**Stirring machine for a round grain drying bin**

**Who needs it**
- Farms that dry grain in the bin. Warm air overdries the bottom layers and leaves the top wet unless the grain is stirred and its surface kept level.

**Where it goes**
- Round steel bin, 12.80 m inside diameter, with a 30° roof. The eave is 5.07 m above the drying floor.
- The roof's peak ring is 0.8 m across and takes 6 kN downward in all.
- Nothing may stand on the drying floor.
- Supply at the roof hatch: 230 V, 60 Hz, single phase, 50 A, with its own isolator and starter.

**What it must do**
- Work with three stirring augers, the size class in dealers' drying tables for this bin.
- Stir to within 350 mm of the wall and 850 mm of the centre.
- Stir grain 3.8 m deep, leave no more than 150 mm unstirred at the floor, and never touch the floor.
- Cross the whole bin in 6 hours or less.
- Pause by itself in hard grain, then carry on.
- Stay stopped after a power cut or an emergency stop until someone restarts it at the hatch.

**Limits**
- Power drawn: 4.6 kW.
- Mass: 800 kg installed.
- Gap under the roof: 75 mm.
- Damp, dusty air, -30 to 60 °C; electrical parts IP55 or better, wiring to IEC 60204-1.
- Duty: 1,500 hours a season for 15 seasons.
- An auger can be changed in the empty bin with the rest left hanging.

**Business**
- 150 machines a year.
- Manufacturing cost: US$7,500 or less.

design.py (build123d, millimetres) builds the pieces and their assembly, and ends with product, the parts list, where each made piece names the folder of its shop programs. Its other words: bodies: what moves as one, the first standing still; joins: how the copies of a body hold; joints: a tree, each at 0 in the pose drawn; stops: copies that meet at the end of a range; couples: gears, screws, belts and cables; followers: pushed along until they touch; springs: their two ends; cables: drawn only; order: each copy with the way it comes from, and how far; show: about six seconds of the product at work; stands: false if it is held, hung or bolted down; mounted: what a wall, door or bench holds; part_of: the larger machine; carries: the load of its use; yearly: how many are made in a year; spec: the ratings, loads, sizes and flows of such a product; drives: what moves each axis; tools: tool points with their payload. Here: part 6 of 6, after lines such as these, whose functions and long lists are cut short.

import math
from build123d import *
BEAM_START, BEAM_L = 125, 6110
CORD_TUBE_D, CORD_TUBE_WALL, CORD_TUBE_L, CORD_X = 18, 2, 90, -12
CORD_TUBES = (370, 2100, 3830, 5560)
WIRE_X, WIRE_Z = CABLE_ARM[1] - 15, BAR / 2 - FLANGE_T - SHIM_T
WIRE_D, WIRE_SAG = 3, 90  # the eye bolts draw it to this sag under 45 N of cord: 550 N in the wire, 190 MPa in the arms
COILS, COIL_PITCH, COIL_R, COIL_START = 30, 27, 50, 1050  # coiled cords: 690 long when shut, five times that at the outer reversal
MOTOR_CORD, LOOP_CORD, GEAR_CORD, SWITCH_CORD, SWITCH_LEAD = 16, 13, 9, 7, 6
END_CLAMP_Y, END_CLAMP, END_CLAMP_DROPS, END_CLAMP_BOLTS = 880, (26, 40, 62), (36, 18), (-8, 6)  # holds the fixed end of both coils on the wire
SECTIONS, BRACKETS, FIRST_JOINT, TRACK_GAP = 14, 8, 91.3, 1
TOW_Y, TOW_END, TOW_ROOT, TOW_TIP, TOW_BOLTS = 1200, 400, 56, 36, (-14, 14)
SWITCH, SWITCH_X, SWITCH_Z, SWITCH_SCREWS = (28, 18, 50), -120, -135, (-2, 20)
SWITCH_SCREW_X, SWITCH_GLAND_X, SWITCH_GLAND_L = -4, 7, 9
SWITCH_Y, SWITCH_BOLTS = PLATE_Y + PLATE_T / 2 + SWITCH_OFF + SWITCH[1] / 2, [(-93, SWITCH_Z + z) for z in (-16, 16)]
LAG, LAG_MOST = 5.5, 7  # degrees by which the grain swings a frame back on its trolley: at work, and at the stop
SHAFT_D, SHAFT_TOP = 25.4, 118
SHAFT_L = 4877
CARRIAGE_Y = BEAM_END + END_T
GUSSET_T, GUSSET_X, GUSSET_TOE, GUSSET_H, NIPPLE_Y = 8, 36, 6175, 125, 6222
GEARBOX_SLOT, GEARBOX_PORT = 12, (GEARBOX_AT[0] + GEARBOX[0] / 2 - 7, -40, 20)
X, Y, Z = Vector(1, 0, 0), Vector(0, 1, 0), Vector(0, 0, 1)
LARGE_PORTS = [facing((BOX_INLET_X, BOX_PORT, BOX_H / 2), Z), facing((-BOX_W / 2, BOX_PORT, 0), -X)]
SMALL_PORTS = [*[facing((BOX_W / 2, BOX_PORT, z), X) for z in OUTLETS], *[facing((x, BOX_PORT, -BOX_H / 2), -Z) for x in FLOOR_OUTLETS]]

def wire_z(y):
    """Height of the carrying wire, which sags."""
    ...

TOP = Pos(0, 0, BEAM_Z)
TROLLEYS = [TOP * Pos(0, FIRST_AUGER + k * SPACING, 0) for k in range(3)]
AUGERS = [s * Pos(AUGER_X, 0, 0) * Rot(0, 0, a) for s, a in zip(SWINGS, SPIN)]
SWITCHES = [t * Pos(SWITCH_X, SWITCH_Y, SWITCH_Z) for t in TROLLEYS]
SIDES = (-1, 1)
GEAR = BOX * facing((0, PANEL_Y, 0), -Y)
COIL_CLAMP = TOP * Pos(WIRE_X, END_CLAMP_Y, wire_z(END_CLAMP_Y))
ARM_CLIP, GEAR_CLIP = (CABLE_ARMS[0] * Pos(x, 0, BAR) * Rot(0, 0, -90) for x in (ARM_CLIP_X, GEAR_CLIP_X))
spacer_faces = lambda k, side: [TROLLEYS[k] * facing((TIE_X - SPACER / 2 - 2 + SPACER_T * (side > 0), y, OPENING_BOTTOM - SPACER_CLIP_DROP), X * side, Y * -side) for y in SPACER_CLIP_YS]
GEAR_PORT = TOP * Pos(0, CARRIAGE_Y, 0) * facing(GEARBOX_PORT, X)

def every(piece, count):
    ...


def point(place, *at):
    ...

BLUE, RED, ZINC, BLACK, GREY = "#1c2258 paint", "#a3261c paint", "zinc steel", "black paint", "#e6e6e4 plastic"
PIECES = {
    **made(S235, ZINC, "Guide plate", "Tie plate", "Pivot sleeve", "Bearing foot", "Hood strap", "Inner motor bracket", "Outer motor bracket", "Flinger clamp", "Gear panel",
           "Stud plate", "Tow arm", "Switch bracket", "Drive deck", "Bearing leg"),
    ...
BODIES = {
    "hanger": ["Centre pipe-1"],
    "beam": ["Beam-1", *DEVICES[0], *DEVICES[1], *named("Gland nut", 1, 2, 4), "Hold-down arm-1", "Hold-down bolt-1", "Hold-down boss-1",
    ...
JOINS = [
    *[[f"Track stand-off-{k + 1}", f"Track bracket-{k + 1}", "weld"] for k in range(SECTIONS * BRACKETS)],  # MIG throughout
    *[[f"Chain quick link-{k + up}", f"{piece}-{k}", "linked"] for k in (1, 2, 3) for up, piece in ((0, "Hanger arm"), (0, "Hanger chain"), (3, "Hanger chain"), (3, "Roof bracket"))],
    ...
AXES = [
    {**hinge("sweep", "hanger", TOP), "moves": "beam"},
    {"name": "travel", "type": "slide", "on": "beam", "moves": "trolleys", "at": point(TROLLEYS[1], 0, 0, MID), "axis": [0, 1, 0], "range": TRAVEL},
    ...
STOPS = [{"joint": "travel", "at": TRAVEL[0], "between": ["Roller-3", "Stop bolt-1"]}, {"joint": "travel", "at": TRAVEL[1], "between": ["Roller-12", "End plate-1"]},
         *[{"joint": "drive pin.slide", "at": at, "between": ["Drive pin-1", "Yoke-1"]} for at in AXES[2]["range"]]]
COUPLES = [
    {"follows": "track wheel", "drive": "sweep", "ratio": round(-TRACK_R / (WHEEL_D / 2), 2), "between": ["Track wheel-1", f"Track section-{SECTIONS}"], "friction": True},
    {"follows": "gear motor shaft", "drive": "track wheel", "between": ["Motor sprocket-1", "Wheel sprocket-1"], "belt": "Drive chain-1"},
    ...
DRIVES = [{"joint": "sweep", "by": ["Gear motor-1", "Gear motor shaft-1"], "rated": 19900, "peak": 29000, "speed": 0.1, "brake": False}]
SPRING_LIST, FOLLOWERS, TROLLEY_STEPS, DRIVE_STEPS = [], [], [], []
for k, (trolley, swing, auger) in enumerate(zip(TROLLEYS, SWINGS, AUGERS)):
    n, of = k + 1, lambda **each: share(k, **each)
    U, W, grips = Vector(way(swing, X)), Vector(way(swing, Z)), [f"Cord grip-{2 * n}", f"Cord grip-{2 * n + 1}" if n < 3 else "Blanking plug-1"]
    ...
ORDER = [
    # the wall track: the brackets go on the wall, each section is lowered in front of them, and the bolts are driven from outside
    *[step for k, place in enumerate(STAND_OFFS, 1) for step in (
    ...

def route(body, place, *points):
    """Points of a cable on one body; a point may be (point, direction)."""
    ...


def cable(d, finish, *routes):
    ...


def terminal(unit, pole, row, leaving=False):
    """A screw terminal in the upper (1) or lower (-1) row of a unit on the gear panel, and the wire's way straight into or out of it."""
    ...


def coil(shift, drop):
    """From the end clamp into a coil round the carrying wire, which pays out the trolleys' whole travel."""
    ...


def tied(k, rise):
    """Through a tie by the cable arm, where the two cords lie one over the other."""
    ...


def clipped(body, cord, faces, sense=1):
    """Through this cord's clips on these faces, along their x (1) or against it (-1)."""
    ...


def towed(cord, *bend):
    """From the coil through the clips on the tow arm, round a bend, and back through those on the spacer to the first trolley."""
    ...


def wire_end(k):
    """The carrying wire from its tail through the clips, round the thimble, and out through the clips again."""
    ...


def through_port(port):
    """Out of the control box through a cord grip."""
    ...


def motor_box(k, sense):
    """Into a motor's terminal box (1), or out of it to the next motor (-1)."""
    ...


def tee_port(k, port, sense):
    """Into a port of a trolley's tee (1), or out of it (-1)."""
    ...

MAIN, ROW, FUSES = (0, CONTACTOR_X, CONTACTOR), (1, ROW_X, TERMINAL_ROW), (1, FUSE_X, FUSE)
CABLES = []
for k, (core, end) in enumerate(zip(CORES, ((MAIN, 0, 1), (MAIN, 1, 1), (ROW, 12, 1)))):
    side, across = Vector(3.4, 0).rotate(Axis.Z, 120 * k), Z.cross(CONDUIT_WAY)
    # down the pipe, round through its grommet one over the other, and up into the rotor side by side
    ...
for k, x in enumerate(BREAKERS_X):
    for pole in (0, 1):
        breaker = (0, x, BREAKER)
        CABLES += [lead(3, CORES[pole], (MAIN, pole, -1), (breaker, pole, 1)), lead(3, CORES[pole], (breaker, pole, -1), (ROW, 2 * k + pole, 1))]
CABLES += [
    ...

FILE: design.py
    cable(GEAR_CORD, "black rubber", terminal(ROW, 8, -1, True), route("beam", GEAR, ((80, -30, 84), Y), ((98, 34, 64), Y)), through_port(SMALL_PORTS[1]),
          route("beam", TOP, (208, -166, 48), (282, -80, 68), (358, 16, 48)), clipped("beam", GEAR_CORD, [GEAR_CLIP], -1),
          route("beam", TOP, ((340, 172, 28), -X), (190, 174, 22), ((60, 172, 8), -X),
                ((-30, 220, 6), Y), ((CORD_X, 330, CORD_TUBE_D / 2), Y), *[((CORD_X, y + end, CORD_TUBE_D / 2), Y) for y in CORD_TUBES for end in (0, CORD_TUBE_L)],
                ((CORD_X, GUSSET_TOE - 130, 6), Y), ((-70, GUSSET_TOE - 20, 10), Y - X), ((-130, CARRIAGE_Y + GEARBOX_PORT[1], 18), -X)), route("beam", GEAR_PORT, ((0, 0, 40), -Z), ((0, 0, -14), -Z))),
    cable(MOTOR_CORD, "black rubber", terminal(ROW, 3, -1, True), route("beam", GEAR, ((8, -68, 88), Z - X * 0.6 + Y * 0.3), ((-42, -28, 106), Y * 0.8 - X), ((-80, 0, 72), -Z - X * 0.3)), through_port(LARGE_PORTS[1]),
          route("beam", TOP, (-203, -176, -43), (-195, -126, -30), (-156, -77, -15), (-105, -55, 2), ((0, -66, 26), X), (110, -96, 20), ((205, -112, 12), X), (272, -90, 22),
                (340, -42, 34), (412, 26, 32)), clipped("beam", MOTOR_CORD, [ARM_CLIP], -1),
          route("beam", TOP, tied(0, -SWITCH_CORD / 2), tied(1, -SWITCH_CORD / 2), (460, 660, -64)), coil(0, END_CLAMP_DROPS[0]),
          towed(MOTOR_CORD, ((150, TOW_Y - 45, -158), -X - Y * 0.6 - Z * 0.25), ((50, TOW_Y - 115, -202), -X - Y * 0.7 - Z * 0.25)), route("trolleys", TROLLEYS[0], (50, 290, -205), (170, 170, -110)), motor_box(0, 1)),
    cable(SWITCH_CORD, "yellow plastic", terminal(ROW, 6, -1, True), route("beam", GEAR, ((70, -40, 72), X + Y)), through_port(SMALL_PORTS[0]),
          route("beam", TOP, (214, -160, -16), (290, -56, 6), (376, 22, 22)), clipped("beam", SWITCH_CORD, [ARM_CLIP], -1),
          route("beam", TOP, (436, 178, 33), tied(0, MOTOR_CORD / 2), tied(1, MOTOR_CORD / 2), (461, 660, -48)), coil(COIL_PITCH / 2, END_CLAMP_DROPS[1]),
          towed(SWITCH_CORD, ((125, TOW_Y - 26, -156), -X - Y), ((70, TOW_Y - 72, -178), -X - Y - Z * 0.1)),
          route("trolleys", TROLLEYS[0], ((20, 330, -180), X - Y), ((90, 300, -180), X - Y * 0.6), ((130, 240, -225), -Y - Z), ((86, 110, -275), -Y)), tee_port(0, 2, 1)),
    # the carrying wire is of bare galvanised rope, and breaks at 5 kN
    cable(WIRE_D, ZINC, wire_end(0), route("beam", COIL_CLAMP, *[((0, end * END_CLAMP[1] / 2, 0), Y) for end in SIDES]),
          route("beam", TOP, *[(WIRE_X, y, wire_z(y)) for y in (COIL_START, BEAM_L / 3, BEAM_L / 2, 3 * BEAM_L / 4)]), [(body, p, -w) for body, p, w in wire_end(1)[::-1]]),
    *[cable(SWITCH_LEAD, "grey plastic", route("trolleys", SWITCHES[k], ((SWITCH_GLAND_X, 0, -SWITCH[2] / 2 - SWITCH_GLAND_L), -Z)),
            route("trolleys", TROLLEYS[k], ((-88, SWITCH_Y + 4, -236), X - Z), ((-10, SWITCH_Y - 14, -266), X - Y * 0.4)), tee_port(k, 0, 1)) for k in range(3)],
]
# on to the next trolley; on the first spacer they pass under the incoming cords
for k, side, drop in ((0, -1, -250), (1, 1, -210)):
    along = lambda cord: clipped("trolleys", cord, spacer_faces(k, side), -side)
    CABLES += [cable(LOOP_CORD, "black rubber", motor_box(k, -1), route("trolleys", TROLLEYS[k], (130, 140, -140), (20, 250, drop)), along(LOOP_CORD),
                     route("trolleys", TROLLEYS[k + 1], (20, -250, drop), (160, -110, -190), ((200, 40, -70), Y + Z)), motor_box(k + 1, 1)),
               cable(SWITCH_CORD, "yellow plastic", tee_port(k, 1, -1), route("trolleys", TROLLEYS[k], ((36, 110, -268), Y - X * 0.5), (-42 + 36 * side, 270, -200)), along(SWITCH_CORD),
                     route("trolleys", TROLLEYS[k + 1], (-42 + 36 * side, -270, -200), ((30, -40, -275), Y + X * 0.5)), tee_port(k + 1, 2, 1))]

SPIN_ALL = lambda degrees: {f"auger {n}": degrees for n in (1, 2, 3)}
YIELD_ALL = lambda degrees: {f"yield {n}": degrees for n in (1, 2, 3)}

product = {
    "name": "Grain bin stirring robot, three trolleys",
    "yearly": 150,
    "pieces": PIECES,
    "bodies": BODIES,
    "joins": JOINS,
    "joints": AXES,
    "stops": STOPS,
    "couples": COUPLES,
    "followers": FOLLOWERS,
    "springs": SPRING_LIST,
    "drives": DRIVES,
    "tools": [{"on": f"Auger shaft-{n}", "at": point(auger, 0, 0, SHAFT_TOP - SHAFT_L), "payload_kg": 100} for n, auger in enumerate(AUGERS, 1)],  # it carries nothing: this is the grain's pull
    "cables": CABLES,
    "order": ORDER,
    "show": [{"move": {"sweep": 70, **SPIN_ALL(1080), **YIELD_ALL(LAG_MOST - LAG)}, "seconds": 1.5, "steady": True},  # hard grain trips the switches
             {"move": {**SPIN_ALL(1800), **YIELD_ALL(-4)}, "seconds": 1, "steady": True},  # the beam waits while the augers catch up
             {"move": {"sweep": 360, **SPIN_ALL(4680), **YIELD_ALL(0)}, "seconds": 4, "steady": True}],
    "carries": [{"on": every("Auger shaft", 3), "newtons": 3000}],  # the grain's downward pull on the three augers
    "stands": False,
    "part_of": "grain drying bin",
    "mounted": [*every("Roof bracket", 3), *every("Track bracket", SECTIONS * BRACKETS), *every("Wall bolt", SECTIONS * BRACKETS)],
    "spec": {"grams": 700000, "volts": 230, "watts": 4600, "use": "wet", "celsius": [-30, 60], "rpm": 1725},
}
